We build special-purpose drones for fire services and forestry agencies. Several of them want to stop a small wildfire before a ground crew can reach it, so please design a folding six-rotor drone that carries two extinguishing canisters and drops them.

1. Volume: 100 a year.
2. Payload: two canisters of 25 kg, each 265 mm in diameter and 600 mm tall, with a DIN 580 eyebolt, M8 or M10, in the middle of the top.
3. Each canister drops on its own command, straight down. A power failure must not release it.
4. Mass ready to fly, without canisters: 52 kg at most.
5. Supply: 51.8 V, to suit the crews' chargers. Loaded hover draws 14.5 kW at most and lasts 20 minutes.
6. Each rotor can lift 316 N in short bursts, for climbing and gusts.
7. If one rotor stops, the loaded aircraft still comes down under control.
8. Folded and standing on its own gear, it fits a load bed of 1.4 by 1.4 m under a 1.2 m cover.
9. Two people set it up with no more than one small hand tool. Batteries and canisters are changed without tools.
10. It may have to land with both canisters aboard, at 0.5 m/s on firm ground.
11. It works in ash, soot and rain.
12. The crew sees a live picture, and height above ground is measured through smoke.
13. One action at the aircraft, or one by radio, cuts the power to all the motors.

Our shop and suppliers cover machining, printing, sheet work, welding, tube bending, casting, forging, moulding, extrusion, springs and circuit boards, and we buy finished flight parts. Nobody in our supply chain lays up carbon laminate to order.

**Design reasoning**

**What it has to lift and survive**

1. **Loads.** In aluminium I estimate 58 kg with batteries, over the 52 kg asked. I therefore size for 108 kg loaded.
   - Hover: 108 × 9.81 / 6 = 177 N a rotor. Burst: 316 N.
   - One rotor stopped: its opposite is throttled back too, so four carry 265 N each.
   - A lurch of half a g, which I assume, pushes each canister sideways with 123 N.

**Big rotors that still fit a load bed**

2. **Rotor size.** For the same lift, power rises as diameter falls. Propellers of 1,046 mm stand on a 2,200 mm circle, 1,100 mm apart, so their tips clear by 54 mm. At 900 mm they would need 16 % more power.

3. **Folding.** The arms fold down at 460 mm from the centre. Folded 90° sideways, the 688 mm of tube beyond the fold would end √(460² + 688²) = 828 mm from the centre, too far for the load bed. Swung further in, it would crowd the next arm's fold, 460 mm away. Folded up, they would stand over 1.4 m high. Folded down, the lamps at the arm ends hang 31 mm above the floor.

4. **Canisters in line.** They hang 208 mm ahead of and behind the centre and slide in from nose and tail. Side by side they would reach 265 mm out and catch the leaning legs on the way in, which are 231 mm from the centreline at 600 mm height. After one drop the other leaves 245 × 0.208 = 51 N m, which four rotors trim with 13 N each.

**Arms that fold without play**

5. **Tubes.** Carbon would be lighter but has no supplier here, so the arms are 6061-T6 tube of 50 mm: 2 mm wall inboard, 1.5 mm outboard. At the root clamp's edge a burst gives 316 × 0.835 = 264 N m, or 76 MPa on 3,480 mm³.

6. **Fold joint.** A fork and tongue in 7075 share a 6 mm pin, 18 mm below the tube's axis. Lift presses the upper edges of the end faces together. The pin then pulls 202 N m / 0.048 m = 4.2 kN, or 74 MPa in double shear. A threaded collar draws the faces shut, and bronze friction plates slow a dropped arm.

7. **Root.** Each clamp is screwed to two 7075 plates, 3 mm thick and 60 mm apart. They take 273 N m as 4.3 kN of push and pull. One plate would have to take it in bending.

**Drive and power**

8. **Motors.** Torque follows lift. If 316 N takes the motor's 15 N m peak, hover takes 8.4 N m against 9.8 rated, and the four-rotor descent 12.6. At 95 rpm/V, hover needs 84 A from a 120 A controller. Direct drive needs no reducer. Two 6002 bearings carry the shaft.

9. **Blades.** Bought carbon blades of 150 g fold on 8 mm shoulder screws. With the blade's centre of mass taken 0.245 m out, 3,600 rpm pulls 5.2 kN, or 52 MPa in double shear.

10. **Batteries.** Two packs hold 2 × 51.8 × 26 = 2.7 kWh. Twenty minutes at 14.5 kW needs 3.6 packs, or 27 kg, which the mass limit rules out. I fit two, and add four open bays with fused sockets for further packs. Each pack is rated at 300 A, which is about what loaded hover takes with losses, so on one pack alone the aircraft must land at once.

**Holding and dropping a canister**

11. **Release.** An electromagnet would drop its load when power fails. A pin through the eye would be hard to line up under 25 kg. Instead the eye hangs on a hardened hook whose horn rests on a sprung latch. At its tip the horn presses with 245 × 16 / 44 = 89 N, just past the latch's pivot, so the load keeps it shut. Opening takes about 0.6 N m: 0.3 friction, 0.2 offset, 0.1 spring. The servo is rated at 1.2.

12. **Guide sleeves.** Each canister falls through a rolled aluminium sleeve of 272 mm bore. Rivet heads inside leave 1.7 mm to the canister.

**Legs that give**

13. **Loops.** The legs are 25 × 3 mm tube, leaning out by 252 mm. Each takes 265 × 0.252 = 67 N m per g, or 65 MPa. With 11 mm of sink per g, an estimate, 0.5 m/s gives 0.5 × √(0.011 / 9.81) = 17 mm, 1.5 g and about 100 MPa, while the rotors still carry the weight. Extruded blocks between the plates carry this moment to both.

**Ash, rain and sight**

14. **Closing the hull.** Laminate walls, foam cords, filters and rubber rings round the arms shut the body. The motors stay open for cooling, with sealed bearings.

15. **Instruments.** A bought gimbal camera, video link and radar altimeter are clamped to one of the two rails that join the front and rear legs. The camera sits centred on the gimbal's axes, so the gimbal's 0.05 to 0.1 N m motors have only about 0.01 N m of weight to hold. The satellite receiver stands on a steel mast.

**Making**

- Plates, panels, straps, servo brackets: laser cut, then bent or rolled where needed. Flat parts need no tooling at 100 a year.
- Root clamps in 6061, motor mounts and leg brackets in 6063: extruded, with bores left 0.7 mm small and then bored 0.2 mm over the tube.
- Sockets, collars, motor parts: turned and milled.
- Canopy: 2 mm ABS, vacuum formed, with 3° draft on its sides.
- Lamp lenses and rail tees: injection moulded, at 600 and 800 a year.
- Legs and rails: bent tube.
- Bought: motor cores, controllers, blades, servos, packs, switches, instruments, printed label, fasteners.

**Assembly and service**

1. Solder each motor to its controller, then pot the controller.
2. Build the arms. Two supply wires and a signal lead run inside, coiled so that the fold has slack.
3. Fit releases, root clamps, copper bus rings, boards and main switches to the lower plate.
4. Add walls, then arms, then leg blocks and the upper plate.
5. Bolt on legs, rails, instruments, sleeves and mast.
6. Fit propellers, packs and canopy last, and stick the label on the canopy.

A 210 mm hatch and key holes in the upper plate reach the boards and arm clamps.

**Check against the brief**

1. Volume of 100: met by the processes chosen.
2. Canisters: met. The release's 12 mm slot takes both eyes, 8 and 10 mm thick. With the larger eye, 600 mm of canister hangs 680 − 35 − 600 = 45 mm above the ground. The sleeve leaves 3.5 mm a side, or 1.7 mm at its rivet heads.
3. Separate drop, held without power: met by the latch. A straight fall is to be tested.
4. Mass: missed, 58 kg estimated against 52. This is the price of aluminium. Frame, arms and legs must lose 6 kg, to be worked out part by part, perhaps at the cost of stiffness.
5. Supply voltage: met. Power: missed by estimate, as 8.4 N m at 282 rad/s on six shafts is already 14.2 kW before losses. At 52 kg it would be 14.2 × (102 / 108)^1.5 = 13.0 kW, leaving 10 % for losses. Motors and controllers often lose more, so this is to be measured, and above 10 % the aircraft needs more efficient motors or blades. Endurance: missed, 11 minutes at 14.5 kW until flat. Bay packs lengthen it but add mass. Packs for 20 minutes leave 52 − 27 = 25 kg for the rest, which weighs 43, or 37 once lightened. With the added weight and losses it would take five packs, and if one rotor stopped, the four working ones would carry (37 + 37.5 + 50) × 9.81 / 4 = 305 N each, too near 316 to steer. So I ask the buyer: a shorter flight, or a heavier aircraft with stronger motors that draws more?
6. Burst lift: to be tested. The arm's tube sees 76 MPa.
7. One rotor stopped: to be tested. The torque is above the rating but below peak, so it must land at once.
8. Folded size: met, about 1.20 by 1.17 m and 1.02 m high.
9. Set-up: met with one 2.5 mm key, for the screw that guards each collar. Packs and canisters need only thumb screws, straps, plugs and pull pins.
10. Landing: to be tested. At 1 m/s on skids that grip, I expect the legs to reach yield.
11. Ash and rain: to be tested. The open motors are the weak spot.
12. Picture and height: equipment fitted. Use in smoke is to be tested.
13. Stop: met by radio, but not safely at the aircraft. A tail button or a radio channel opens both main switches, yet while the rotors turn a hand reaches the button only under the blades. Until they stand still only the radio may be used, and a label on the canopy's tail slope, above the button, says so in 12 mm letters. From just outside the blades, 1.45 m away with the eye at 1.6 m, they look 9.6 mm tall, where a sharp eye needs about 2. A label only warns, so this point stays open: the aircraft needs a stop that works from outside the blades, which isn't in the model yet, or I ask the buyer whether the radio alone will do while they turn.

The mast must also sway clear of the blade-passing frequencies of hover: about 66 Hz empty, 79 with one canister and 90 with both, each about 3 Hz lower once the aircraft is down to 52 kg. Its own frequency is still to be worked out, its tube sized to suit, and the result tested.

The model below doesn't have the lighter frame yet. Series production waits for that frame, for the mast's final tube, for the open tests, made with both, for the buyer's answers, and for the stop outside the blades unless the buyer accepts the radio alone.

design.py (build123d, millimetres) builds the pieces and their assembly, and ends with product, the parts list, where each made piece names the folder of its shop programs. Its other words: bodies: what moves as one, the first standing still; joins: how the copies of a body hold; joints: a tree, each at 0 in the pose drawn; stops: copies that meet at the end of a range; followers: pushed along until they touch; springs: their two ends; cables: drawn only; order: each copy with the way it comes from, and how far; show: about six seconds of the product at work; carries: the load of its use; yearly: how many are made in a year; spec: the ratings, loads, sizes and flows of such a product; drives: what moves each axis; tools: tool points with their payload; balances: it walks, flies, swims or balances. Part 1 of 4:

FILE: design.py
"""Folding six-rotor wildfire drone with two canister releases. The nose points to -y."""

import functools
import math

from build123d import *


# ---------------------------------------------------------------- sizes: the aircraft
WHEELBASE = 2200
ROTOR_R = WHEELBASE / 2
ARMS = range(6)  # arm k points 60 k degrees from +x; even arms turn anticlockwise from above
ARM_Z = 765
PROP_ANGLES = (78, 91, 94, 84, 90, 90)
STOW_ANGLES = (90, 70, 110, 90, 90, 90)  # and with the arm folded, clear of the legs
TIE_R = (769, 856, 770, 802, 621, 712)
QUARTERS = ((1, -1), (1, 1), (-1, 1), (-1, -1))
SIDES = (1, -1)
PRESS = 0.02  # interference of pins, bushes and bearings, before their own oversize
WASHER_T = 1.6  # ISO 7093 M6
BORE_PLAY, BORE_STOCK, LEAD_IN = 0.2, 0.7, 0.8  # a clamp's bore is extruded small and bored over its tube's size

# centre frame
PLATE_T, FRAME_GAP, PLATE_RIM = 3, 60, 3.5
FLOOR_Z, CEILING_Z = ARM_Z - FRAME_GAP / 2, ARM_Z + FRAME_GAP / 2
BELLY_Z, DECK_Z = FLOOR_Z - PLATE_T, CEILING_Z + PLATE_T
FLANK_X, FLANK_HALF = 272, 48
CORNER_R, CORNER_OUT, CORNER_IN = 330, 32, 82  # the wall that a slanted arm passes: its distance, and its ends beside the arm
NOSE_Y, NOSE_HALF = 374, 86
PANEL_T, TAB_W, TAB_PLAY, PANEL_GAP = 2.5, 12, 0.3, 0.2
CORD_D, CORD_SQUEEZE, STUB_SEAL, SEAL_GRIP = 6, 1.7, (59, 5), 0.3  # foam cords in the corners and a V-ring on each stub shut the walls
OUTLET_X, OUTLET_FILTER, LEAD_HOLE = 40, (38, 52), 6
END_BLOCK = (40, 10)
END_SCREW_X, END_SCREW_Z, END_THREAD = 14, 18, 10
CLAMP_R, CLAMP_L, CLAMP_D, CLAMP_FOOT, CLAMP_EAR, CLAMP_SLIT = 235, 60, 56, 21, (38, 11), 2.5
CLAMP_BOLTS, CLAMP_SCREWS = [(s * 18, 33) for s in SIDES], [(sx * 20, sy * 16) for sx, sy in QUARTERS]
STUB_WALL, STUB_KEY_D, STUB_KEY_HOLE = 2, 4, 4.05  # the dog of a set screw clocks each arm and keeps it in
HATCH_D, KEY_HOLE, DECK_POSTS = 210, 10, [(sx * 141, sy * 128) for sx, sy in QUARTERS]
DECK_WINDOWS, WINDOW_CORNER = (((160, 54), (246, 54), (216, 138), (160, 138)), ((72, 244), (126, 254), (126, 284), (72, 300))), 10  # the packs' leads pass the first

# battery bays; u runs along a side wall from its middle, v outward
BAY_U, BAY_HALF, BAY_V = -18, 78, 97
BAY_POSTS = [(s * u, v) for s in SIDES for u, v in ((BAY_HALF, 32), (BAY_HALF, BAY_V), (28, BAY_V))]
TRAY_POSTS = [(s * BAY_HALF, v) for s in SIDES for v in (14, 78)]
TRAY_DROP, TRAY_T = 120, 2
BAY_PLUG_U, BAY_PLUG_Z, BAY_PLUG_V = 49, 16, 26
MAST_AT = TRAY_POSTS[2]
MAST_D, MAST_WALL, MAST_FOOT_H, MAST_SEAT, GNSS_Z = 8, 1.5, 48, 20, 1002
MAST_STUD, MAST_POST_D, MAST_POST_THREADS, MAST_WAY, MAST_WAY_Z = 15, 14, (15, 10), 6.8, 32  # a post ties its foot to both plates

# canopy
SEAL_T, SEAL_W, SEAL_GAP = 2, 8, 1.4
CANOPY_Z = DECK_Z + SEAL_GAP
CANOPY_H, CANOPY_WALL, CANOPY_ROUND, CANOPY_DRAFT, CANOPY_RIM = 101.5, 2, 4.5, 3, 4
CROWN = [(68, -208), (122, -140), (138, -5), (118, 128), (65, 178)]
FACET_SLOPES = (0.41, 0.41, 0.485, 0.485, 0.44, 0.43)
INTAKE, BROW = [(72, -351), (100, -321), (102, -295), (70, -275)], (91, -346)
CANOPY_POST_H, INTAKE_WINDOW, INTAKE_CORNER, INTAKE_Y = 25, (120, 60), 10, -313
CANOPY_SCREWS = [(s * x, y) for x, y in ((76, -322), (48, 296)) for s in SIDES]  # captive, turned by hand
KNOB, FERRULE_D, TAIL_RECESS = (12, 8), 6.4, [(64, 262), (80, 278), (80, 360)]  # room for fingers round the rear screws
INTAKE_FLOOR = CANOPY_POST_H - SEAL_GAP + CANOPY_WALL
LABEL, LABEL_Y = (128, 60, 0.5), 216  # on the roof's tail slope
GRILLE_T = 1
FILTER_T, DAM, DAM_WALL = 6, (150, 96, 10), 5

# arms; x runs outward from the fold
TUBE_D, TUBE_WALL = 50, 1.5
FOLD_R, PIVOT_Z, PIN_D, FOLD = 460, -18, 6, 90
KNUCKLE_R, TONGUE_W, FOLD_STOP, BUSH_D = 7.8, 16, 8, 8
BRAKE_R, BRAKE_T, BRAKE_PLAY = 7.6, 1.5, 0.05  # a bronze plate each side of the tongue, keyed by the slot's floor
DISC, DISC_FREE, DISC_FITTED = (14, 6.4, 1.5), 2, 1.8  # conical washer DIN 6796 M6; it presses its plate with 4.5 kN
SOCKET_D, SOCKET_BORE, PILOT_D, LOCK_D, LOCK_PITCH = 55, 50.2, 60, 62, 1.5
ROOT_END, ROOT_SEAT, ROOT_BOLT, BOLT_SPOT, BOLT_SEAT = -68, -16, -52, 12, 26.8
ARM_END, ARM_SEAT, ARM_BOLT, ARM_SHOULDER = 88, 18, 79, 18
LOCK_THREAD, LOCK_RELIEF, SEAL_D, STOP_RING_X = (-24, -15), 3, 59.2, -30.5  # on the root socket; the seal lies in the thread's relief
SEAL_GROOVE = (LOCK_THREAD[0] - LOCK_RELIEF, LOCK_THREAD[0])
WIRE_BORE, WIRE_Z, LINER_BORE, LINER_L, LINER_BACK = 25, 8, 21, 16, 0.3
COLLAR_D, COLLAR_GRIP, COLLAR_X, COLLAR_TRAVEL, COLLAR_FLUTES = 66, 69, (-30, 30), 44, 12
GUARD_X, GUARD = 24, (5, 6)  # in the lip, where the arm socket is a full ring wherever the collar stops
STUB_START = CLAMP_R - CLAMP_L / 2 - 2
TUBE_END = 1148

# pods; z from the tube's axis
MOUNT_X, MOUNT_D, MOUNT_TOP, MOUNT_PAD, MOUNT_LUG = (-48, 48), 56, 35, (82, 4), (16, -44)
MOUNT_SCREWS, MOUNT_SCREW_Z, LUG_X, MOUNT_SLIT = (-22, 12), -36, (-36, 26), 2
MOUNT_DUCT, MOUNT_NOTCH = (56, 5), 34  # the motor stands on four feet and draws its air between them
MOUNT_FOOT_H = MOUNT_PAD[1] + MOUNT_DUCT[1]
MOTOR_SCREWS = [(x, y) for x in (-24, 24) for y in (-34, 34)]
LAMP_SCREW_X = 40
ESC_R, ESC_SIZE, ESC_WALL, ESC_END, ESC_LID_T, ESC_ROOM = 968, (134, 50, 40), 3, 6, 2, 30
ESC_FINS, ESC_FIN_PITCH, ESC_SLOT, ESC_SCREWS, ESC_SCREW_Z = 10, 6, 4, (-33, 20), 40
ESC_CORNER, ESC_ROOM_CORNER, ESC_STEP, ESC_FIN_H, ESC_VENT_Z = 4, 6, (38, 5), 7, 19
ESC_RIB_X, ESC_RIB_H = (46, 52), 3
ESC_GROOVES = [-ESC_SIZE[0] / 2 + 4 + k * ESC_FIN_PITCH for k in range(ESC_FINS)]
CRADLE, CRADLE_GAP, CRADLE_SQUEEZE = (44, 12, 6), 3, 0.8  # two rubber cradles, squeezed on the tube, keep the strap taut
ESC_Z = TUBE_D / 2 + CRADLE_GAP + ESC_LID_T
STRAP_X, STRAP_T, STRAP_TOP, STRAP_BAND, STRAP_WINDOW_Z, STRAP_CORNER = (-45, 32), 1, 46, 24, 6, 5
ESC_WIRE_X, ESC_WIRE_D, ESC_NOTCH, PHASE_D, PHASE_PITCH, GLAND_SQUEEZE = 0, 24, (24, 9), 5, 7, 0.5  # ways for the wires
PHASE_TAB_X = 49

# motor; z from the mount's top
MOTOR_D, BASE_T, TOWER_D, STATOR_D, STATOR_Z, SLOTS, POLES = 120, 7, 56, 111, (14, 36), 36, 40  # the longest stack that the bell takes
BEARING = (15, 32, 9)  # 6002-2RS, clearance C3
STATOR_SEAT_R, STATOR_KEY_AT, STATOR_KEY = 33, (30.5, 15), (3, 16)  # a pin takes the stator's torque
BEARING_Z = (6, 24)
RING_Z, YOKE_D, CAP_TOP, BOSS_D, BOSS_TOP = (9.5, 40), 116, 45, 42, 56
CAP_SPIGOT, SHAFT_PRESS = 3, 0.03
PHASE_NOTCH, BELL_VENTS, BELL_VENT = (22, 18), 8, (50.5, 25, 6)  # a vent's radius, angle and width
HUB_SCREWS = [(x, y) for x in (-11, 11) for y in (-11, 11)]
HUB_T, HUB_W, HUB_PILOT, HUB_BLOCK, HUB_BLOCK_W = 5, 40, 20, 57, 36
BLADE_PIVOT, BLADE_SWING, ROOT_T, ROOT_R, SHIM_T = 45, 90, 13, 15, 1.5
PIVOT_D, PIVOT_SHOULDER, PIVOT_THREAD, BLADE_BUSH = 8, 25, 11, (12, 12)  # shoulder screw ISO 7379; the nut sets the friction before the shoulder seats
ROOT_L, ROOT_HALF = 16, BLADE_PIVOT - HUB_BLOCK / 2
HUB_GAP = ROOT_T + 2 * SHIM_T
BLADE_Z = BOSS_TOP + HUB_T + HUB_GAP / 2
# from the pivot: station, leading edge, trailing edge, pitch, thickness
BLADE_ROWS = [(ROOT_L, ROOT_HALF, -ROOT_HALF, 0, ROOT_T), (40, 16, -19, 8, 11), (70, 19, -31, 16, 8), (105, 23, -48, 19, 6), (138, 26, -59, 18, 5), (175, 26, -55, 15.5, 4.6),
              (230, 25, -46, 12.5, 4.2), (300, 22, -37, 10, 3.8), (370, 19, -29, 8, 3.3), (430, 15, -23, 7, 2.7), (462, 9, -20, 6.5, 2.2), (478, -2, -18, 6, 1.8)]
BLADE_EDGE = 0.8

# landing gear
LEG_D, LEG_WALL, LEG_BEND, LEG_LEAN, LEG_RAKE = 25, 3, 65, 20, 17.5
SKID_X, SKID_Z, SKID_CORNER, SKID_JOINT, SKID_SLEEVE, SPIGOT_L = 443, 17, 520, 228, 176, 100
LEG_TOP_Z, LEG_END, BRACKET_Y, BRACKET_L = 710, 140, 175, 60
LEG_H = (LEG_TOP_Z - SKID_Z) / math.cos(math.radians(LEG_LEAN))
LEG_TOP_X = SKID_X - LEG_H * math.sin(math.radians(LEG_LEAN))
LEG_PATH = [(SKID_JOINT, 0), (SKID_CORNER, 0), (SKID_CORNER - LEG_H * math.tan(math.radians(LEG_RAKE)), LEG_H), (LEG_END, LEG_H)]
BRACKET_TOP, BRACKET_SCREWS = BELLY_Z - LEG_TOP_Z, [(x, y) for x in (-18.5, 17.5) for y in (-20, 20)]
BRACKET_SLIT, LEG_PINS, LEG_PIN_D, SKID_SLEEVE_BORE = 1.5, (-8, 8), 6, LEG_D - 0.6
LEG_BLOCK_WALL, PORT_R, PORT_MOUTH = 2, 4.5, 3  # a block over each bracket hands the leg's moment to both plates
RAIL_D, RAIL_WALL, RAIL_BEND, RAIL_Z, TEE_Z = 18, 1.5, 80, 465, 495
TEE_WALL, TEE_GAP, TEE_SCREWS = 3, 0.3, [(-16.5, 20.5), (16.5, 20.5), (0, -20)]
SADDLE_W, SADDLE_H, SADDLE_GAP, SADDLE_SCREW_X, SADDLE_L, BLOCK_L, BLOCK_SCREW_Y = 32, 12, 0.4, 12.5, 90, 50, 17
STAY_Y, STAY_T = 33, 2

# rack and sleeves
SLEEVE_Y, SLEEVE_BORE, SLEEVE_T, LOWER_RING_T = 208, 272, 1, 0.8  # passes the canister of 265 x 600
UPPER_RING_Z, LOWER_RING_Z, RING_SEAM = (205, 388), (50, 228), 0.4
SLEEVE_STRAP_W, SLEEVE_STRAP_T, SLEEVE_STRAP_Z, FOOT_CLIP_Z = 50, 1.5, (58, 228), (48, 90)
SEAM_RIVET_Z, HEAD_RIVET_Z, SEAM_RIVET_ANGLE, FOOT_RIVET_Z, FOOT_RIVET_ANGLE = 221, 195, 6, (66, 82), 7.5
SLEEVE_R, SLEEVE_HEAD_D = SLEEVE_BORE / 2, 5.7
STRAP_R = SLEEVE_R + SLEEVE_T + LOWER_RING_T
SLEEVE_STANDOFF = (7.1, 7)  # self-clinching M4, flush inside
POST_D, POST_WALL, POST_Y, POST_END, BAR_T, BAR_IN, BAR_OUT = 10, 2.5, 45, 205, 8, 8, 11
POST_THREAD, BAR_BORE, BAR_LEAD_IN, BAR_WAIST = 16, POST_D + 0.1, POST_D + 1.2, 4
CAPTIVE_NECK, CAPTIVE_THREAD, CAPTIVE_ROOM = 11, 7, 8  # a sleeve's screw draws back into its bar and stays there
POST_X = SLEEVE_R + SLEEVE_STANDOFF[1] + BAR_IN
BAR_Z = (212, 244, 380, RAIL_Z + SADDLE_H - BAR_T / 2)
SLEEVE_SCREW_Z = BAR_Z[1:3]

# releases, from the belly above each sleeve
HOOK_T, HOOK_PLAY, CHEEK_T, HEAD_H, RELEASE_X = 10, 0.3, 3, 12, (-34, 50)
HOOK_AT, HOOK_LIFT, HOOK_SWING, LATCH_AT, LATCH_SWING, LATCH_CRANK = (-16, -49), -3, 60, (26, -23), 26, (15, -52)
LUG_SLOT, HOOK_MOUTH, HOOK_LIP, HOOK_HORN, HOOK_TAIL = 12, (-3, 9), 23, (44, 16), (-16, 4)  # takes eyes DIN 580 M8 and M10; sizes from the hook's pin
LATCH_LEVER, SAFETY_AT, SAFETY_D = (36, -24), (21, -11), 4.2  # from the latch's pin; on the ground the safety pin goes through cheeks and latch
SAFETY_PIN, SAFETY_PULL, PARKING_AT, LANYARD_AT = (4, 21), 26, (-26, -20), (8, -18)  # in flight it is parked in a second hole
SPRING_X, SPRING_Z, SPRING_D, SPRING_WIRE, SPRING_COILS, SPRING_FREE, SPRING_SEAT = 42, (-26.5, -4), 7, 0.6, 9, 29, 7.5
PIVOT_BORE, STOP_D, CRANK_SLOT, HORN_T, HORN_W, SERVO_SWING = PIN_D + 0.1, 4, 5, 2.5, 7, 60
HEAD_SCREWS, CHEEK_SCREWS = (-10, 30), (-22, 18)
SERVO_FACE, SERVO_X, SERVO_BRACKET_T, SERVO_BRACKET_SCREWS = 24, 16, 3, (-2, 34)
SERVO_WEB, SERVO_FLANGE, SERVO_HALF, SERVO_BRACKET_Y, SERVO_WINDOW = 40, 22, 31, 14, (40.6, 20.6)  # standard servo 40 x 20
SERVO_SCREWS = [(SERVO_X + x, LATCH_AT[1] + z) for x in (-24, 24) for z in (-5, 5)]

# electrics
INSULATOR_D, INSULATOR_T, BUS_T, MINUS_R, PLUS_R = 296, 1, 1.5, (98, 118), (122, 142)
BUS_R, BUS_ANGLES = (MINUS_R[1] + PLUS_R[0]) / 2, range(15, 360, 60)
XT90_PITCH, ARM_PLUG, PACK_PLUG = 11, (16, 7, (30, 14, 18)), (22, 12, (44, 22, 24))  # pitch, pin and body of the AS150 pairs and of QS12
PLUG_ANGLES, PACK_ANGLES = [60 * k for k in ARMS], (30, 210)
SWITCH_R, SWITCH, SWITCH_POSTS, SWITCH_POST_H = 198, (80, 56, 22), (22, 14), 14
FUSE, FUSE_AT = (44, 16, 14), ((-12, -39), (-14, -58))  # from the main switch
STOP_AT, STOP_HOLE, STOP_TRAVEL = -73, 16.2, 4
BUS_Z = FLOOR_Z + INSULATOR_T
BOARD_W, BOARD_T, BOARD_POST_H = 160, 1.6, 8
BOARD_SCREWS = [(x, y) for x in (-50, 50) for y in (-50, 50)]
BOARD_Z = BUS_Z + BOARD_POST_H
CONTROLLER, CONTROLLER_PAD = (48, 72, 23), 3
PACK, PACK_PAD, PACK_PAD_Y, PACK_STRAP_Y, PACK_HOLE_Y = (130, 330, 80), 2, (113, 152), 100, 196
PACK_SOCKET, PACK_SOCKET_Z, PACK_LEAD_D = (44, 22, 14), 55, 10  # QS12
DATA_X, DATA_SOCKET, DATA_PLUG, DATA_LEAD_D = 42, (8, 8), (11, 18), 4  # keyed, four poles
PACK_STOP_X, PACK_STOP, PACK_STOP_T, PACK_STOP_SCREWS, PACK_PLAY = 78, (44, 21, 22), 3, [(s * 11, 13) for s in SIDES], 1
RECEIVER_Y, POWER_MODULE_Y, ANTENNA_AT = 262, -242, (120, 296)  # the antennas hang 11 mm clear of the rear canister
PAYLOAD_HOLE, SERVO_HOLE, GROMMET_HOLE = (165, -120), (-54, 160), 12
GROMMETS, PAYLOAD_D, PAYLOAD_TIES = [(s * SERVO_HOLE[0], s * SERVO_HOLE[1]) for s in SIDES], 5, (600, 540)
BOARD_PLUGS = {"supply": (68, 22), "payload": (68, -22), "rear servo": (-28, 54), "front servo": (28, -54), "controller": (0, -48),
               **{f"arm {k + 1}": p for k, p in enumerate(((72, 0), (32, 68), (-32, 68), (-72, 0), (-32, -68), (32, -68)))}}
LAMP_BOARD_D, LAMP_LEAD_HOLE, LAMP_FACE, LAMP_PLUG_X = 40, 6, 6, 10

# on the right rail
LINK_Y, GIMBAL_Y, RADAR_Y, GIMBAL_DROP = -16, -76, 50, 60
RAIL_BLOCKS = (LINK_Y, GIMBAL_Y, RADAR_Y)
LINK, LINK_SMA, SMA_HOLE = (60, 60, 26), (2, 13), 6.5
WHIP_AT, WHIP_TAB_T, WHIP_KNUCKLE, WHIP_L, WHIP_RAKE = (22, -74), 2, 14, 110, 38  # from the front right saddle


def sin(degrees):
    return math.sin(math.radians(degrees))


def cos(degrees):
    return math.cos(math.radians(degrees))


def polar(r, degrees):
    return r * cos(degrees), r * sin(degrees)


def beside_arm(r, across, degrees):
    return r * cos(degrees) - across * sin(degrees), r * sin(degrees) + across * cos(degrees)


def both_sides(half):
    return [*half, *((-p[0], *p[1:]) for p in reversed(half))]


# ---------------------------------------------------------------- places
CORNER_A, CORNER_B = beside_arm(CORNER_R, CORNER_IN, 60), beside_arm(CORNER_R, -CORNER_OUT, 60)
TAIL_Y = CORNER_A[1]
HULL = [(CORNER_A[0], -TAIL_Y), (CORNER_B[0], -CORNER_B[1]), (FLANK_X, -FLANK_HALF), (FLANK_X, FLANK_HALF), CORNER_B, CORNER_A]
PLAN = both_sides([(NOSE_HALF, -NOSE_Y), *HULL])
DECK_PLAN = both_sides([(NOSE_HALF, -NOSE_Y), BROW, *HULL[1:]])


def wall(a, b, sx=1, sy=1):
    """The panel between two corners of the plan, mirrored by sx and sy: x along it, y up, z through it."""
    a, b = Vector(a[0] * sx, a[1] * sy), Vector(b[0] * sx, b[1] * sy)
    along = (b - a).normalized()
    through = Vector(along.Y, -along.X)
    return Plane((a + b) / 2 + Vector(0, 0, ARM_Z) - through * PANEL_T * (sx * sy > 0), along, through)


WALL_ENDS = {"side": HULL[1:3], "corner": HULL[0:2], "flank": HULL[2:4], "cheek": [(NOSE_HALF, -NOSE_Y), HULL[0]],
             "nose": [(-NOSE_HALF, -NOSE_Y), (NOSE_HALF, -NOSE_Y)], "tail": [CORNER_A, (-CORNER_A[0], TAIL_Y)]}
WALL_L = {name: math.dist(*ends) for name, ends in WALL_ENDS.items()}


def corner(k):
    """At a corner of the plan: the angle that the wall turns by, and the way inward that halves it."""
    before, here, after = (Vector(PLAN[(k + i) % len(PLAN)]) for i in (-1, 0, 1))
    a, b = (here - before).normalized(), (after - here).normalized()
    return math.degrees(math.atan2(a.cross(b).Z, a.dot(b))), Vector(0, 0, 1).cross(a + b).normalized()


def trim(point):
    """How far a panel stops short of a corner, so that its inner edge meets the next panel's."""
    turn = max(corner(PLAN.index(point))[0], 0)
    return PANEL_T * sin(turn / 2) / cos(turn / 2) + PANEL_GAP / 2


def cord_place(k):
    (turn, inward), depth = corner(k), PANEL_T + CORD_D / 2 - CORD_SQUEEZE
    return Pos(Vector(*PLAN[k], FLOOR_Z) + inward * depth * (1 / cos(turn / 2) if turn > 0 else cos(turn / 2)))


WALL_TRIMS = {name: [trim(p) for p in ends] for name, ends in WALL_ENDS.items()} | {"corner": [trim(CORNER_A), trim(CORNER_B)]}
WALL_TABS = {"side": (-95, 0, 95), "corner": (-42, -12), "flank": (-35, 35), "cheek": (0,), "nose": (-55, 55), "tail": (-55, 55)}
WALLS = {name: [wall(*WALL_ENDS[name], sx, -sy) for sx, sy in copies] for name, copies in
         dict(side=QUARTERS, corner=QUARTERS, flank=QUARTERS[::3], cheek=QUARTERS[::3], nose=QUARTERS[:1], tail=QUARTERS[:1]).items()}


def bay_point(quarter, u, v):
    a, b = (Vector(p) for p in WALL_ENDS["side"])
    along = (b - a).normalized()
    p = (a + b) / 2 + along * (BAY_U + u) + Vector(along.Y, -along.X) * v
    return p.X * quarter[0], -p.Y * quarter[1]


def bay_place(quarter, u, v, z):
    """x points out of the bay, z up."""
    a, b = bay_point(quarter, u, v), bay_point(quarter, u, v + 1)
    return Plane((*a, z), (b[0] - a[0], b[1] - a[1], 0), (0, 0, 1)).location


def arm_place(k, r=0, z=0):
    return Rot(0, 0, 60 * k) * Pos(r, 0, ARM_Z + z)


def motor_place(k, z=0):
    return arm_place(k, ROTOR_R, MOUNT_TOP + z)


def prop_place(k, z=0):
    return motor_place(k, z) * Rot(0, 0, PROP_ANGLES[k])


def blade_place(k, n, z=0):
    return prop_place(k, BLADE_Z + z) * Rot(0, 0, 180 * n) * Pos(BLADE_PIVOT, 0, 0)


def leg_plane(sx, sy):
    along, up = Vector(0, sy, 0), Vector(-sx * sin(LEG_LEAN), 0, cos(LEG_LEAN))
    return Plane((sx * SKID_X, 0, SKID_Z), along, along.cross(up))


def tee_plane(sx, sy):
    """x up the leg, y along the rail's end, which stays upright and square to the leg."""
    loop, h = leg_plane(sx, sy), (TEE_Z - SKID_Z) / cos(LEG_LEAN)
    up = loop.y_dir * cos(LEG_RAKE) - loop.x_dir * sin(LEG_RAKE)
    inward = Vector(0, -sy * up.Z, sy * up.Y).normalized()
    return Plane(loop.origin + loop.y_dir * h + loop.x_dir * (SKID_CORNER - h * sin(LEG_RAKE) / cos(LEG_RAKE)), up, up.cross(inward))


TEE = tee_plane(1, 1)
RAIL_X, RAIL_END = TEE.origin.X, TEE.origin + TEE.y_dir * (LEG_D / 2 + 1.5)
RAIL_KNEE = TEE.origin + TEE.y_dir * ((RAIL_Z - TEE_Z) / TEE.y_dir.Z)
RAIL_PATH = [(-RAIL_END.Y, RAIL_END.Z - RAIL_Z), (-RAIL_KNEE.Y, 0), (RAIL_KNEE.Y, 0), (RAIL_END.Y, RAIL_END.Z - RAIL_Z)]
STAY_L = RAIL_X - SADDLE_SCREW_X - POST_X


def outward(sx, x, y, z):
    """A place on the right, or on the left turned half round, so that x points outboard."""
    return Pos(sx * x, y, z) * Rot(0, 0, 90 - 90 * sx)


def release_place(sy):
    """y points to the middle of the aircraft."""
    return Pos(0, sy * SLEEVE_Y, BELLY_Z) * Rot(0, 0, 90 + 90 * sy)


def facing(x, y, z, way):
    """The place of a screw, nut or pin whose z points that way."""
    return Plane((x, y, z), z_dir=way).location


def on_sleeve(sy, degrees, r, z):
    """z points into the sleeve."""
    return Pos(0, sy * SLEEVE_Y, z) * Rot(0, 0, degrees) * facing(r, 0, 0, (-1, 0, 0))


def in_sleeve(sy, degrees, r, z):
    """A flat head bears on the hollow wall with its rim."""
    return on_sleeve(sy, degrees, math.sqrt(r ** 2 - (SLEEVE_HEAD_D / 2) ** 2), z)


def xy(place):
    return place.position.X, place.position.Y


UP, DOWN, PLUS_X, MINUS_X, PLUS_Y, MINUS_Y = (0, 0, 1), (0, 0, -1), (1, 0, 0), (-1, 0, 0), (0, 1, 0), (0, -1, 0)
CLAMPS = [arm_place(k, CLAMP_R) for k in ARMS]
END_BLOCKS = [Pos(0, -NOSE_Y + PANEL_T + END_BLOCK[1] / 2, ARM_Z), Pos(0, TAIL_Y - PANEL_T - END_BLOCK[1] / 2, ARM_Z) * Rot(0, 0, 180)]
POSTS = [(sx * POST_X, sy * SLEEVE_Y + s * POST_Y) for sx, sy in QUARTERS for s in SIDES]
BRACKETS = [outward(sx, LEG_TOP_X, sy * BRACKET_Y, LEG_TOP_Z) for sx, sy in QUARTERS]
LEG_SCREWS = [xy(place * Pos(*p)) for place in BRACKETS for p in BRACKET_SCREWS]
MAST_POINT = bay_point((1, 1), *MAST_AT)
BLIND_PANELS = [k for k, q in enumerate(QUARTERS) if q != (1, 1)]
TRAY_POINTS = [bay_point(q, *p) for q in QUARTERS for p in TRAY_POSTS]
FLOOR_THREADS = [bay_point(q, *p) for q in QUARTERS for p in BAY_POSTS] + [p for p in TRAY_POINTS if p != MAST_POINT] + DECK_POSTS + BOARD_SCREWS
BUS_SCREWS = {radii: [polar(sum(radii) / 2, a) for a in BUS_ANGLES] for radii in (MINUS_R, PLUS_R)}
ALL_BUS_SCREWS = BUS_SCREWS[MINUS_R] + BUS_SCREWS[PLUS_R]
PACKS = [Rot(0, 0, a) * Pos((PACK[0] + PACK_PAD) / 2, 0, DECK_Z + PACK_PAD) for a in (0, 180)]
PACK_STOPS = [Rot(0, 0, a) * Pos(s * PACK_STOP_X, PACK[1] / 2 + PACK_PLAY, DECK_Z) for a in (0, 180) for s in SIDES]
DECK_THREADS = [xy(place * Pos(*p)) for place in PACK_STOPS for p in PACK_STOP_SCREWS]
PACK_MOUTH = Plane((0, PACK[1] / 2, PACK_SOCKET_Z), MINUS_X, PLUS_Y).location
SWITCHES = [Rot(0, 0, a) * Pos(SWITCH_R, 0, FLOOR_Z) for a in PACK_ANGLES]
STOP = WALLS["tail"][0].location * Pos(STOP_AT, 0, PANEL_T)  # z points aft
STOP_LABEL = Plane((0, LABEL_Y, CANOPY_Z + CANOPY_H - FACET_SLOPES[-1] * (LABEL_Y - CROWN[-1][1])), MINUS_X, (0, FACET_SLOPES[-1], 1)).location  # read from behind
BARS = [outward(sx, POST_X, sy * SLEEVE_Y, z) for z in BAR_Z for sx, sy in QUARTERS]
SADDLES = [outward(sx, RAIL_X, sy * SLEEVE_Y, RAIL_Z) for sx, sy in QUARTERS]
STRAP_ANGLES = (0, 90, 180, 270)
HOOK_STOPS = [xy(Pos(*HOOK_AT) * Rot(0, 0, -a) * Pos(*p)) for p, a in (((27, HOOK_HORN[1] + STOP_D / 2), HOOK_LIFT), ((HOOK_TAIL[0] + 3, HOOK_TAIL[1] + STOP_D / 2), HOOK_SWING))]
CRANK_AT = (LATCH_AT[0] + polar(*LATCH_CRANK)[0], LATCH_AT[1] + polar(*LATCH_CRANK)[1])
HORN_REST = LATCH_CRANK[1] + LATCH_SWING - SERVO_SWING - math.degrees(math.asin((HORN_W + STOP_D) / 2 / LATCH_CRANK[0]))  # the servo runs idle for more than half of its swing
CHEEK_Y = HOOK_T / 2 + HOOK_PLAY
HORN_Y = CHEEK_Y + CHEEK_T + 0.7
SAFETY_HOLE = (LATCH_AT[0] + SAFETY_AT[0], LATCH_AT[1] + SAFETY_AT[1])
GIMBAL = Pos(RAIL_X, GIMBAL_Y, RAIL_Z - SADDLE_H)
WHIP_TAB = SADDLES[0] * Pos(0, 0, -SADDLE_H - WHIP_TAB_T)

# ---------------------------------------------------------------- features
PITCH = {3: 0.5, 4: 0.7, 5: 0.8, 6: 1, 8: 1.25}
CLEAR = {3: 3.4, 4: 4.5, 5: 5.5, 6: 6.6, 8: 8.2}
BASE = (Align.CENTER, Align.CENTER, Align.MIN)


def rod(at, way, d, length, mode=Mode.ADD):
    with Locations(Plane(at, z_dir=way)):
        Cylinder(d / 2, length, align=BASE, mode=mode)


def hole(at, way, d, depth):
    rod(at, way, d, depth, Mode.SUBTRACT)


def blind_thread(at, way, d, depth):
    hole(at, way, d, depth)
    hole(at, way, d - PITCH[d], depth + 3 * PITCH[d])


def clamp_bore(way, d, ends, lead_ins):
    """The bore for a tube of diameter d, along an axis through the origin, with a lead-in at the ends named."""
    hole(Vector(way) * ends[0], way, d + BORE_PLAY, ends[1] - ends[0])
    for end in lead_ins:
        with Locations(Plane(Vector(way) * end, z_dir=Vector(way) * -end)):
            Cone((d + BORE_PLAY) / 2 + LEAD_IN, (d + BORE_PLAY) / 2, LEAD_IN, align=BASE, mode=Mode.SUBTRACT)


def block(xs, ys, zs, mode=Mode.ADD):
    with Locations((sum(xs) / 2, sum(ys) / 2, sum(zs) / 2)):
        Box(abs(xs[1] - xs[0]), abs(ys[1] - ys[0]), abs(zs[1] - zs[0]), mode=mode)


def circles(points, d, mode=Mode.SUBTRACT):
    with Locations(*points):
        Circle(d / 2, mode=mode)


def outline(points, mode=Mode.ADD):
    """A polygon in the sketch; a corner with a third number is rounded by it."""
    face = Face(Wire.make_polygon([p[:2] for p in points]))
    for x, y, radius in (p for p in points if len(p) == 3):
        face = face.fillet_2d(radius, [face.vertices().sort_by_distance((x, y, 0))[0]])
    add(face if face.normal_at().Z > 0 else -face, mode=mode)


def turned(profile, axis=Axis.Z):
    """Revolves points (radius, length along the axis)."""
    with BuildSketch(Plane.XZ if axis == Axis.Z else Plane.XY) as section:
        outline(profile if axis == Axis.Z else [(p[1], p[0], *p[2:]) for p in profile])
    revolve(section.sketch, axis)


def make_tube(d, bore, length):
    with BuildPart() as tube:
        Cylinder(d / 2, length, align=BASE)
        hole((0, 0, 0), UP, bore, length)
    return tube.part


def bent_tube(path, radius, d, wall_t):
    with BuildLine() as line:
        FilletPolyline(*path, radius=radius)
    with BuildSketch(Plane(line.line @ 0, z_dir=line.line % 0)) as section:
        Circle(d / 2)
        Circle(d / 2 - wall_t, mode=Mode.SUBTRACT)
    sweep(section.sketch, line.line)


# ---------------------------------------------------------------- centre frame
def frame_outline(corners, bar_w):
    """What both plates have: the plan, the four bay frames, and the holes for panels, clamps, end blocks and legs."""
    with BuildSketch() as plan:
        outline(corners)
        offset(amount=PLATE_RIM)
        for quarter in QUARTERS:
            u, v = BAY_HALF + bar_w / 2, BAY_V + bar_w / 2
            outline([bay_point(quarter, -u, 0), (*bay_point(quarter, -u, v), 5), (*bay_point(quarter, u, v), 5), bay_point(quarter, u, 0)])
            u, v = u - bar_w, v - bar_w
            outline([(*bay_point(quarter, *p), 4) for p in ((-u, 5), (-u, v), (u, v), (u, 5))], Mode.SUBTRACT)
        for name, places in WALLS.items():
            for place in places:
                for x in WALL_TABS[name]:
                    middle = place.from_local_coords((x, 0, PANEL_T / 2))
                    with Locations((middle.X, middle.Y)):
                        Rectangle(TAB_W + TAB_PLAY, PANEL_T + TAB_PLAY, rotation=math.degrees(math.atan2(place.x_dir.Y, place.x_dir.X)), mode=Mode.SUBTRACT)
        circles([xy(place * Pos(*p)) for place in CLAMPS for p in CLAMP_SCREWS], 5.3)  # close clearance
        circles([xy(place) for place in END_BLOCKS], CLEAR[4])
        circles(LEG_SCREWS, CLEAR[5])
    return plan.sketch


def make_lower_plate():
    with BuildPart() as plate:
        with BuildSketch():
            add(frame_outline(PLAN, 12))
            circles(FLOOR_THREADS + ALL_BUS_SCREWS, 3)
            circles([MAST_POINT], CLEAR[3])
            circles(POSTS, CLEAR[6])
            circles([xy(release_place(sy) * Pos(x, 0)) for sy in SIDES for x in HEAD_SCREWS], CLEAR[5])
            circles([xy(release_place(sy) * Pos(x, SERVO_FACE + SERVO_BRACKET_Y)) for sy in SIDES for x in SERVO_BRACKET_SCREWS], CLEAR[3])
            circles([(s * ANTENNA_AT[0], ANTENNA_AT[1]) for s in SIDES], SMA_HOLE)
            circles(GROMMETS, GROMMET_HOLE)
            circles([PAYLOAD_HOLE], GROMMET_HOLE + 0.3)
            with PolarLocations(62, 4):  # lightening, covered by the insulator
                RectangleRounded(50, 70, 12, mode=Mode.SUBTRACT)
            with PolarLocations(BUS_R - 2, len(BUS_ANGLES), BUS_ANGLES[0] + 30):
                RectangleRounded(42, 86, 14, mode=Mode.SUBTRACT)
            with Locations((0, INTAKE_Y)), GridLocations(1, 20, 1, 3):  # rain from the intake runs out here
                SlotOverall(90, 5, mode=Mode.SUBTRACT)
        extrude(amount=PLATE_T)
    return plate.part


def make_upper_plate():
    with BuildPart() as plate:
        with BuildSketch():
            add(frame_outline(DECK_PLAN, 18))
            circles([bay_point(q, *p) for q in QUARTERS for p in BAY_POSTS] + DECK_POSTS, CLEAR[3])
            circles([MAST_POINT], CLEAR[8])
            circles(CANOPY_SCREWS, CLEAR[4])
            circles(DECK_THREADS, 4)
            # arms, posts, boards and plugs are reached through these with the plate in place
            circles([xy(place * Pos(*p)) for place in CLAMPS for p in (*CLAMP_BOLTS, (0, 0))] + POSTS, KEY_HOLE)
            circles([(0, 0)], HATCH_D)
            with GridLocations(1, 2 * PACK_HOLE_Y, 1, 2):
                RectangleRounded(110, 64, 12, mode=Mode.SUBTRACT)
            with Locations((0, INTAKE_Y + 14)):
                RectangleRounded(120, 100, 12, mode=Mode.SUBTRACT)
            with Locations((0, RECEIVER_Y + 14)):
                RectangleRounded(76, 64, 12, mode=Mode.SUBTRACT)
            for quarter in QUARTERS:
                for window in DECK_WINDOWS:
                    outline([(quarter[0] * x, quarter[1] * y, WINDOW_CORNER) for x, y in window], Mode.SUBTRACT)
            with GridLocations(2 * PACK[0] + PACK_PAD + 3.5, 2 * PACK_STRAP_Y, 2, 2):
                Rectangle(3.5, 27, mode=Mode.SUBTRACT)
        extrude(amount=PLATE_T)
    return plate.part


def make_panel(name):
    with BuildPart() as panel:
        with BuildSketch():
            start, end = WALL_TRIMS[name]
            with Locations(((start - end) / 2, 0)):
                Rectangle(WALL_L[name] - start - end, FRAME_GAP)
            with Locations(*[(x, 0) for x in WALL_TABS[name]]):
                Rectangle(TAB_W, FRAME_GAP + 2 * PLATE_T - 0.4)
            if name in ("flank", "corner"):
                circles([((CORNER_IN - CORNER_OUT) / 2 * (name == "corner"), 0)], TUBE_D + 0.8)
            if name in ("nose", "tail"):
                with GridLocations(2 * END_SCREW_X, 2 * END_SCREW_Z, 2, 2):
                    Circle(CLEAR[3] / 2, mode=Mode.SUBTRACT)
            if name == "tail":
                with Locations([(s * OUTLET_X, 0) for s in SIDES]), GridLocations(7, 1, 5, 1):  # air outlet
                    SlotOverall(44, 4, rotation=90, mode=Mode.SUBTRACT)
                circles([(STOP_AT, 0)], STOP_HOLE)  # stop button
            if name == "side":
                with Locations((BAY_PLUG_U, BAY_PLUG_Z)):
                    Rectangle(10.2, 21.2, mode=Mode.SUBTRACT)  # XT90
                circles([(BAY_U + MAST_AT[0], 0)], LEAD_HOLE)  # lead to the mast
        extrude(amount=PANEL_T)
    return panel.part


def make_side_panel():
    return make_panel("side")


def make_corner_panel():
    return make_panel("corner")


def make_flank_panel():
    return make_panel("flank")


def make_cheek_panel():
    return make_panel("cheek")


def make_nose_panel():
    return make_panel("nose")


def make_tail_panel():
    return make_panel("tail")


def make_end_block():
    with BuildPart() as post:
        with BuildSketch(Plane.XZ):
            Rectangle(END_BLOCK[0], FRAME_GAP)
            RectangleRounded(18, 22, 5, mode=Mode.SUBTRACT)
            with GridLocations(2 * END_SCREW_X, 2 * END_SCREW_Z, 2, 2):
                Circle(3 / 2, mode=Mode.SUBTRACT)
        extrude(amount=END_BLOCK[1] / 2, both=True)
        for s in SIDES:
            blind_thread((0, 0, s * FRAME_GAP / 2), (0, 0, -s), 4, END_THREAD)
    return post.part


def clamp_section():
    ear, ear_h = CLAMP_EAR
    with BuildSketch() as section:
        Circle(CLAMP_D / 2)
        RectangleRounded(2 * CLAMP_FOOT, FRAME_GAP, 1)
        outline([(0, -ear_h), (ear, -ear_h, 1), (ear, ear_h, 1), (0, ear_h)])
        Circle((TUBE_D + BORE_PLAY - BORE_STOCK) / 2, mode=Mode.SUBTRACT)
    return section.sketch


def make_root_clamp():
    with BuildPart() as clamp:
        extrude(Plane.YZ * clamp_section(), CLAMP_L / 2, both=True)
        clamp_bore(PLUS_X, TUBE_D, (-CLAMP_L / 2, CLAMP_L / 2), [CLAMP_L / 2])
        block((-CLAMP_L, CLAMP_L), (0, TUBE_D), (-CLAMP_SLIT / 2, CLAMP_SLIT / 2), Mode.SUBTRACT)
        for x, y in CLAMP_BOLTS:
            hole((x, y, 0), UP, CLEAR[5], CLAMP_EAR[1])
            hole((x, y, 0), DOWN, 5, CLAMP_EAR[1])
        for x, y in CLAMP_SCREWS:
            hole((x, y, -FRAME_GAP / 2), UP, 5, FRAME_GAP)
        hole((0, 0, 0), UP, 6, FRAME_GAP / 2)
    return clamp.part


def make_bay_tray():
    near, far = TRAY_POSTS[0][1], TRAY_POSTS[1][1]
    with BuildPart() as tray:
        with BuildSketch():
            with Locations(((near + far) / 2, 0)):
                RectangleRounded(far - near + 26, 2 * BAY_HALF + 16, 4)
                circles([(0, s * (BAY_HALF + 30)) for s in SIDES], 70)
            circles([(v, u) for u, v in TRAY_POSTS], CLEAR[3])
        extrude(amount=TRAY_T)
    return tray.part


MAST_FOOT = [(2, -MAST_STUD), (3.4, -MAST_STUD), (4, 0.6 - MAST_STUD), (4, -2.5), (3.1, -2.5), (3.1, 0), (9, 0), (9, 9), (6, 13), (6, MAST_FOOT_H - 0.5), (5.5, MAST_FOOT_H),
             (MAST_D / 2 + 0.05, MAST_FOOT_H), (MAST_D / 2 + 0.05, MAST_FOOT_H - MAST_SEAT), (2, MAST_FOOT_H - MAST_SEAT)]


def make_mast_foot():
    with BuildPart() as foot:
        turned(MAST_FOOT)
    return foot.part


def make_mast_post():
    with BuildPart() as post:  # the lead comes down its bore and leaves toward the wall
        Cylinder(MAST_POST_D / 2, FRAME_GAP, align=BASE)
        hole((0, 0, FRAME_GAP), DOWN, 8, MAST_POST_THREADS[0])
        hole((0, 0, FRAME_GAP), DOWN, MAST_WAY, FRAME_GAP - MAST_WAY_Z + MAST_WAY)
        hole((0, 0, MAST_WAY_Z), MINUS_X, MAST_WAY, MAST_POST_D)
        blind_thread((0, 0, 0), UP, 3, MAST_POST_THREADS[1])
    return post.part


MAST_L = GNSS_Z + 8 - (DECK_Z + MAST_FOOT_H - MAST_SEAT)


def make_mast():
    return make_tube(MAST_D, MAST_D - 2 * MAST_WALL, MAST_L)


# ---------------------------------------------------------------- canopy
def facet(a, b, slope):
    """The roof plane that falls from the crown's edge a to b, lowered by the edge radius."""
    along = (Vector(b) - Vector(a)).normalized()
    normal = Vector(along.Y * slope, -along.X * slope, 1).normalized()
    return Plane(Vector(*a, CANOPY_H) - normal * CANOPY_ROUND, z_dir=normal)


def drafted(plan, margin, bottom, top, angle):
    with BuildPart() as prism:
        with BuildSketch(Plane.XY.offset(bottom)):
            outline(plan)
            offset(amount=margin, kind=Kind.INTERSECTION)
        extrude(amount=top - bottom)
        draft(prism.faces().filter_by(Plane.XY, reverse=True), Plane.XY.offset(bottom), angle)
    return prism.part


@functools.cache
def canopy_core():
    """The canopy's flat faces, all set back by its edge radius; it runs on below the rim."""
    crown = [(-CROWN[0][0], CROWN[0][1]), *CROWN, (-CROWN[-1][0], CROWN[-1][1])]
    facets = [facet(a, b, slope) for a, b, slope in zip(crown, crown[1:], FACET_SLOPES)]
    facets += [facet((-b[0], b[1]), (-a[0], a[1]), slope) for a, b, slope in zip(CROWN, CROWN[1:], FACET_SLOPES[1:])]
    with BuildPart() as core:
        add(drafted(DECK_PLAN, CANOPY_RIM - CANOPY_ROUND + 1, -20, CANOPY_H - CANOPY_ROUND, CANOPY_DRAFT))
        for plane in facets:
            split(bisect_by=plane, keep=Keep.BOTTOM)
        for plan in (both_sides(INTAKE), both_sides(TAIL_RECESS)):
            add(drafted(plan, CANOPY_ROUND + 1.5, INTAKE_FLOOR - CANOPY_ROUND, CANOPY_H, -6), mode=Mode.SUBTRACT)
    return core.part


def canopy_body(inset):
    """Inset 0 is the canopy's skin, inset CANOPY_WALL the room inside."""
    return canopy_core().solid().offset_3d(None, CANOPY_ROUND - inset)


def make_canopy():
    with BuildPart() as canopy:
        add(canopy_body(0))
        add(canopy_body(CANOPY_WALL), mode=Mode.SUBTRACT)
        split(bisect_by=Plane.XY)
        with BuildSketch(Plane.XY.offset(INTAKE_FLOOR + 1)):
            with Locations((0, INTAKE_Y)):
                RectangleRounded(*INTAKE_WINDOW, INTAKE_CORNER)
            circles(CANOPY_SCREWS, FERRULE_D, Mode.ADD)
        extrude(amount=-6, mode=Mode.SUBTRACT)
    return canopy.part


def make_intake_grille():
    with BuildPart() as grille:
        with BuildSketch():
            outline([(x, y - INTAKE_Y, 3) for x, y in both_sides(INTAKE)])
            with GridLocations(6, 1, 19, 1):
                SlotOverall(INTAKE_WINDOW[1] - 8, 2, rotation=90, mode=Mode.SUBTRACT)
            circles([(x, y - INTAKE_Y) for x, y in CANOPY_SCREWS[:2]], KNOB[0] + 1)
        extrude(amount=GRILLE_T)
    return grille.part


def make_intake_filter():
    with BuildPart() as pad:  # open-cell foam against soot and spray
        with BuildSketch():
            RectangleRounded(INTAKE_WINDOW[0] - 1, INTAKE_WINDOW[1] - 1, INTAKE_CORNER)
        extrude(amount=FILTER_T)
    return pad.part


def make_outlet_filter():
    return make_pad(*OUTLET_FILTER, FILTER_T)


def make_stop_label():
    return make_pad(*LABEL)


def make_drain_dam():
    with BuildPart() as dam:  # keeps what drips from the intake over the drain slots
        with BuildSketch():
            RectangleRounded(*DAM[:2], 3 * DAM_WALL)
            offset(amount=-DAM_WALL, mode=Mode.SUBTRACT)
        extrude(amount=DAM[2])
    return dam.part


def make_edge_seal():
    with BuildPart() as seal:
        with BuildSketch() as inner:
            outline(DECK_PLAN)
            offset(amount=PLATE_RIM - SEAL_W + 1, kind=Kind.INTERSECTION)
        with BuildSketch() as band:
            outline(DECK_PLAN)
            offset(amount=PLATE_RIM)
            add(inner.sketch, mode=Mode.SUBTRACT)
        extrude(band.sketch, SEAL_T)
    return seal.part


# ---------------------------------------------------------------- arms
def make_stub():
    with BuildPart() as stub:
        rod((STUB_START - FOLD_R, 0, 0), PLUS_X, TUBE_D, FOLD_R + ROOT_SEAT - STUB_START)
        hole((-FOLD_R, 0, 0), PLUS_X, TUBE_D - 2 * STUB_WALL, FOLD_R)
        hole((CLAMP_R - FOLD_R, 0, 0), UP, STUB_KEY_HOLE, TUBE_D)
        hole((ROOT_BOLT, -TUBE_D, 0), PLUS_Y, CLEAR[4], 2 * TUBE_D)
    return stub.part

def make_arm_tube():
    with BuildPart() as tube:
        rod((ARM_SEAT, 0, 0), PLUS_X, TUBE_D, TUBE_END - FOLD_R - ARM_SEAT)
        hole((0, 0, 0), PLUS_X, TUBE_D - 2 * TUBE_WALL, TUBE_END)
        hole((ARM_BOLT, -TUBE_D, 0), PLUS_Y, CLEAR[4], 2 * TUBE_D)
        hole((ROTOR_R + LAMP_SCREW_X - FOLD_R, -TUBE_D, 0), PLUS_Y, CLEAR[3], 2 * TUBE_D)
        hole((ESC_R + ESC_WIRE_X - FOLD_R, 0, 0), UP, ESC_WIRE_D, TUBE_D)
    return tube.part


ROOT_SOCKET = [(0, KNUCKLE_R), (0, ROOT_SEAT), (SOCKET_BORE / 2, ROOT_SEAT), (SOCKET_BORE / 2, ROOT_END + 0.6), (SOCKET_BORE / 2 + 0.6, ROOT_END), (SOCKET_D / 2 - 0.5, ROOT_END), (SOCKET_D / 2, ROOT_END + 0.5),
               (SOCKET_D / 2, -44), (COLLAR_D / 2, -38.5), (COLLAR_D / 2, STOP_RING_X), (LOCK_D / 2, STOP_RING_X), (LOCK_D / 2, SEAL_GROOVE[0]), (SEAL_D / 2, SEAL_GROOVE[0]),
               (SEAL_D / 2, SEAL_GROOVE[1]), (LOCK_D / 2, LOCK_THREAD[0]), (LOCK_D / 2, LOCK_THREAD[1]), (PILOT_D / 2, LOCK_THREAD[1] + 1), (PILOT_D / 2, KNUCKLE_R)]
ARM_SOCKET = [(0, -KNUCKLE_R), (PILOT_D / 2, -KNUCKLE_R), (PILOT_D / 2, ARM_SHOULDER), (SOCKET_D / 2, ARM_SHOULDER), (SOCKET_D / 2, ARM_END - 0.6), (SOCKET_D / 2 - 0.6, ARM_END),
              (SOCKET_BORE / 2 + 0.6, ARM_END), (SOCKET_BORE / 2, ARM_END - 0.6), (SOCKET_BORE / 2, ARM_SEAT), (0, ARM_SEAT)]
# The collar is a union nut: it screws on the root socket, and its lip draws the arm socket's shoulder home, so that the end faces are pressed together.
COLLAR_BORE, COLLAR_LIP, COLLAR_MOUTH, COLLAR_THREAD = PILOT_D + 0.12, SOCKET_D + 0.5, LOCK_D + 0.4, (LOCK_THREAD[0] + 1, LOCK_THREAD[1] + 0.5)
COLLAR_RELIEF = (COLLAR_THREAD[1], COLLAR_THREAD[1] + LOCK_RELIEF)
COLLAR = [(COLLAR_MOUTH / 2 + 0.6, COLLAR_X[0]), (COLLAR_D / 2 - 0.4, COLLAR_X[0]), (COLLAR_D / 2, COLLAR_X[0] + 0.4), (COLLAR_D / 2, -9.5), (COLLAR_GRIP / 2, -8), (COLLAR_GRIP / 2, 12), (COLLAR_D / 2, 13.5),
          (COLLAR_D / 2, COLLAR_X[1] - 1.5), (COLLAR_D / 2 - 1.5, COLLAR_X[1]), (COLLAR_LIP / 2, COLLAR_X[1]), (COLLAR_LIP / 2, ARM_SHOULDER + 0.6), (COLLAR_LIP / 2 + 0.6, ARM_SHOULDER), (COLLAR_BORE / 2, ARM_SHOULDER),
          (COLLAR_BORE / 2, COLLAR_RELIEF[1]), (COLLAR_MOUTH / 2, COLLAR_RELIEF[1]), (COLLAR_MOUTH / 2, COLLAR_THREAD[1]), (LOCK_D / 2, COLLAR_THREAD[1]), (LOCK_D / 2, COLLAR_THREAD[0]),
          (COLLAR_MOUTH / 2, COLLAR_THREAD[0]), (COLLAR_MOUTH / 2, COLLAR_X[0] + 1.5)]


def knuckle_outline(far, underside, relief):
    """A socket from the side: its end face, the knuckle, and the flat beneath that runs back to relief."""
    with BuildSketch(Plane.XZ) as side:
        outline([(far, 40), (0, 40), (0, underside), (relief, underside, 4.5), (relief, -40), (far, -40)])
        circles([(0, underside + KNUCKLE_R)], 2 * KNUCKLE_R, Mode.ADD)
        fillet(side.vertices().sort_by_distance((0, underside + 2 * KNUCKLE_R, 0))[0], 4.2)
    return side.sketch


def fork_outline():
    return knuckle_outline(ROOT_END, PIVOT_Z - KNUCKLE_R, -13.5)


def tongue_outline():
    return knuckle_outline(ARM_END, PIVOT_Z - FOLD_STOP, 16.5)


def fork_room():
    with BuildSketch(Plane.XZ) as room:
        outline([(-20, PIVOT_Z + 13), (KNUCKLE_R + 0.7, PIVOT_Z + 13, 4.5), (KNUCKLE_R + 0.7, -40), (-20, -40)])
    return room.sketch


FORK_SLOT, PIN_L, PIN_SPOT = TONGUE_W + 2 * (BRAKE_T + DISC_FITTED), 40, 8


def cross_hole(x):
    hole((x, -40, 0), PLUS_Y, CLEAR[4], 80)
    for s in SIDES:
        hole((x, s * BOLT_SEAT, 0), (0, s, 0), BOLT_SPOT, 5)


def make_root_socket():
    with BuildPart() as socket:
        turned(ROOT_SOCKET, Axis.X)
        extrude(fork_outline(), 40, both=True, mode=Mode.INTERSECT)
        block((-FOLD_STOP, 20), (-FORK_SLOT / 2, FORK_SLOT / 2), (-40, WIRE_Z), Mode.SUBTRACT)
        hole((ROOT_SEAT, 0, WIRE_Z), PLUS_X, WIRE_BORE, 30)
        hole((0, -40, PIVOT_Z), PLUS_Y, PIN_D - PRESS, 80)
        for s in SIDES:
            hole((0, s * PIN_L / 2, PIVOT_Z), (0, s, 0), PIN_SPOT, 20)
        cross_hole(ROOT_BOLT)
    return socket.part


def make_arm_socket():
    with BuildPart() as socket:
        turned(ARM_SOCKET, Axis.X)
        extrude(tongue_outline(), 40, both=True, mode=Mode.INTERSECT)
        for s in SIDES:
            extrude(Pos(0, s * TONGUE_W / 2, 0) * fork_room(), 30, dir=(0, s, 0), mode=Mode.SUBTRACT)
        hole((-10, 0, WIRE_Z), PLUS_X, WIRE_BORE, 30)
        hole((0, -40, PIVOT_Z), PLUS_Y, BUSH_D, 80)
        cross_hole(ARM_BOLT)
    return socket.part


def make_fold_brake():
    """The pair drags on the tongue with about 18 N m, so that an arm which is let go stops short of its end."""
    with BuildPart() as plate:
        with BuildSketch():
            outline([(0, -BRAKE_R), (0, BRAKE_R), (BRAKE_PLAY - FOLD_STOP, BRAKE_R, 0.5), (BRAKE_PLAY - FOLD_STOP, -BRAKE_R, 0.5)])
            Circle(BRAKE_R)
            circles([(0, 0)], PIN_D + 0.2)
        extrude(amount=BRAKE_T)
    return plate.part


FLUTE_D, FLUTES = 10, [polar(COLLAR_D / 2 + 5.2, 15 + k * 360 / COLLAR_FLUTES) for k in range(COLLAR_FLUTES)]


def make_lock_collar():
    with BuildPart() as collar:
        turned(COLLAR, Axis.X)
        with BuildSketch(Plane.YZ):
            circles(FLUTES, FLUTE_D, Mode.ADD)
        extrude(amount=20, both=True, mode=Mode.SUBTRACT)
        hole((GUARD_X, 0, 0), UP, GUARD[0], COLLAR_D)
    return collar.part


# ---------------------------------------------------------------- pods
def mount_section():
    half, lug, under, duct = MOUNT_PAD[0] / 2, MOUNT_LUG[0] / 2, MOUNT_TOP - MOUNT_FOOT_H, MOUNT_DUCT[0] / 2
    with BuildSketch() as section:
        Circle(MOUNT_D / 2)
        outline(both_sides([(lug, MOUNT_LUG[1], 1.5), (lug, 0), (18, 0), (18, under, 2), (half, under, 1), (half, MOUNT_TOP, 1), (duct, MOUNT_TOP, 1), (duct, MOUNT_TOP - MOUNT_DUCT[1])]))
        Circle((TUBE_D + BORE_PLAY - BORE_STOCK) / 2, mode=Mode.SUBTRACT)
    return section.sketch


def make_motor_mount():
    with BuildPart() as mount:
        extrude(Plane.YZ.offset(MOUNT_X[0]) * mount_section(), MOUNT_X[1] - MOUNT_X[0], dir=PLUS_X)
        clamp_bore(PLUS_X, TUBE_D, MOUNT_X, MOUNT_X[:1])
        block(MOUNT_X, (-MOUNT_SLIT / 2, MOUNT_SLIT / 2), (MOUNT_LUG[1], 0), Mode.SUBTRACT)
        for xs in ((MOUNT_X[0], LUG_X[0]), (LUG_X[1], MOUNT_X[1])):
            block(xs, (-10, 10), (-50, -MOUNT_D / 2), Mode.SUBTRACT)
        block((-MOUNT_NOTCH / 2, MOUNT_NOTCH / 2), (-MOUNT_PAD[0], MOUNT_PAD[0]), (MOUNT_TOP - MOUNT_DUCT[1], MOUNT_TOP), Mode.SUBTRACT)
        for x in MOUNT_SCREWS:
            hole((x, 0, MOUNT_SCREW_Z), MINUS_Y, CLEAR[5], 10)
            hole((x, 0, MOUNT_SCREW_Z), PLUS_Y, 5, 10)
        for x, y in MOTOR_SCREWS:
            hole((x, y, MOUNT_TOP), DOWN, CLEAR[4], MOUNT_FOOT_H)
        hole((LAMP_SCREW_X, -40, 0), PLUS_Y, CLEAR[3], 80)
    return mount.part


SEAT_R, TOWER_R, SHAFT_R, BEARING_W = (BEARING[1] - PRESS) / 2, (TOWER_D - 0.05) / 2, (BEARING[0] + SHAFT_PRESS) / 2, BEARING[2]  # bearing seats N7; the cap is shrunk on and sealed with retaining compound, the stator slides on and is bonded
MOTOR_BASE = [(SEAT_R + 0.5, 0), (48, 0), (MOTOR_D / 2, BASE_T - 3), (MOTOR_D / 2, BASE_T), (STATOR_SEAT_R, BASE_T), (STATOR_SEAT_R, STATOR_Z[0]), (TOWER_R, STATOR_Z[0]), (TOWER_R, 32.5), (TOWER_R - 0.5, 33), (SEAT_R + 0.5, 33),
              (SEAT_R, 32.5), (SEAT_R, BEARING_Z[1]), (14, BEARING_Z[1]), (14, BEARING_Z[0] + BEARING_W), (SEAT_R, BEARING_Z[0] + BEARING_W), (SEAT_R, 0.5)]
CAP_RIM = RING_Z[1] - CAP_SPIGOT
BELL_CAP = [(BEARING[0] / 2, 42), (55, 42), (55, CAP_RIM), (YOKE_D / 2 - 0.4, CAP_RIM), (YOKE_D / 2 - 0.02, CAP_RIM + 0.4), (YOKE_D / 2 - 0.02, RING_Z[1]), (MOTOR_D / 2, RING_Z[1]), (MOTOR_D / 2, CAP_TOP - 1.5), (MOTOR_D / 2 - 1.5, CAP_TOP),
            (BOSS_D / 2 + 2, CAP_TOP), (BOSS_D / 2, CAP_TOP + 2), (BOSS_D / 2, BOSS_TOP - 0.5), (BOSS_D / 2 - 0.5, BOSS_TOP), (BEARING[0] / 2 + 0.5, BOSS_TOP), (BEARING[0] / 2, BOSS_TOP - 0.5)]
BASE_VENTS, TOWER_HOLES = [polar(41, a) for a in (0, 28, 78, 102, 152, 208, 258, 282, 332)], [polar(22.5, 45 * k) for k in range(8)]
BASE_VENT_D, TOWER_HOLE_D = 14, 8
SHAFT_END, SHAFT_THREAD = BEARING_Z[0] + 0.3, 13
SPACER_D, SPACER_BORE, SPACER_L = 19, BEARING[0] + 0.1, BEARING_Z[1] - BEARING_Z[0] - BEARING_W
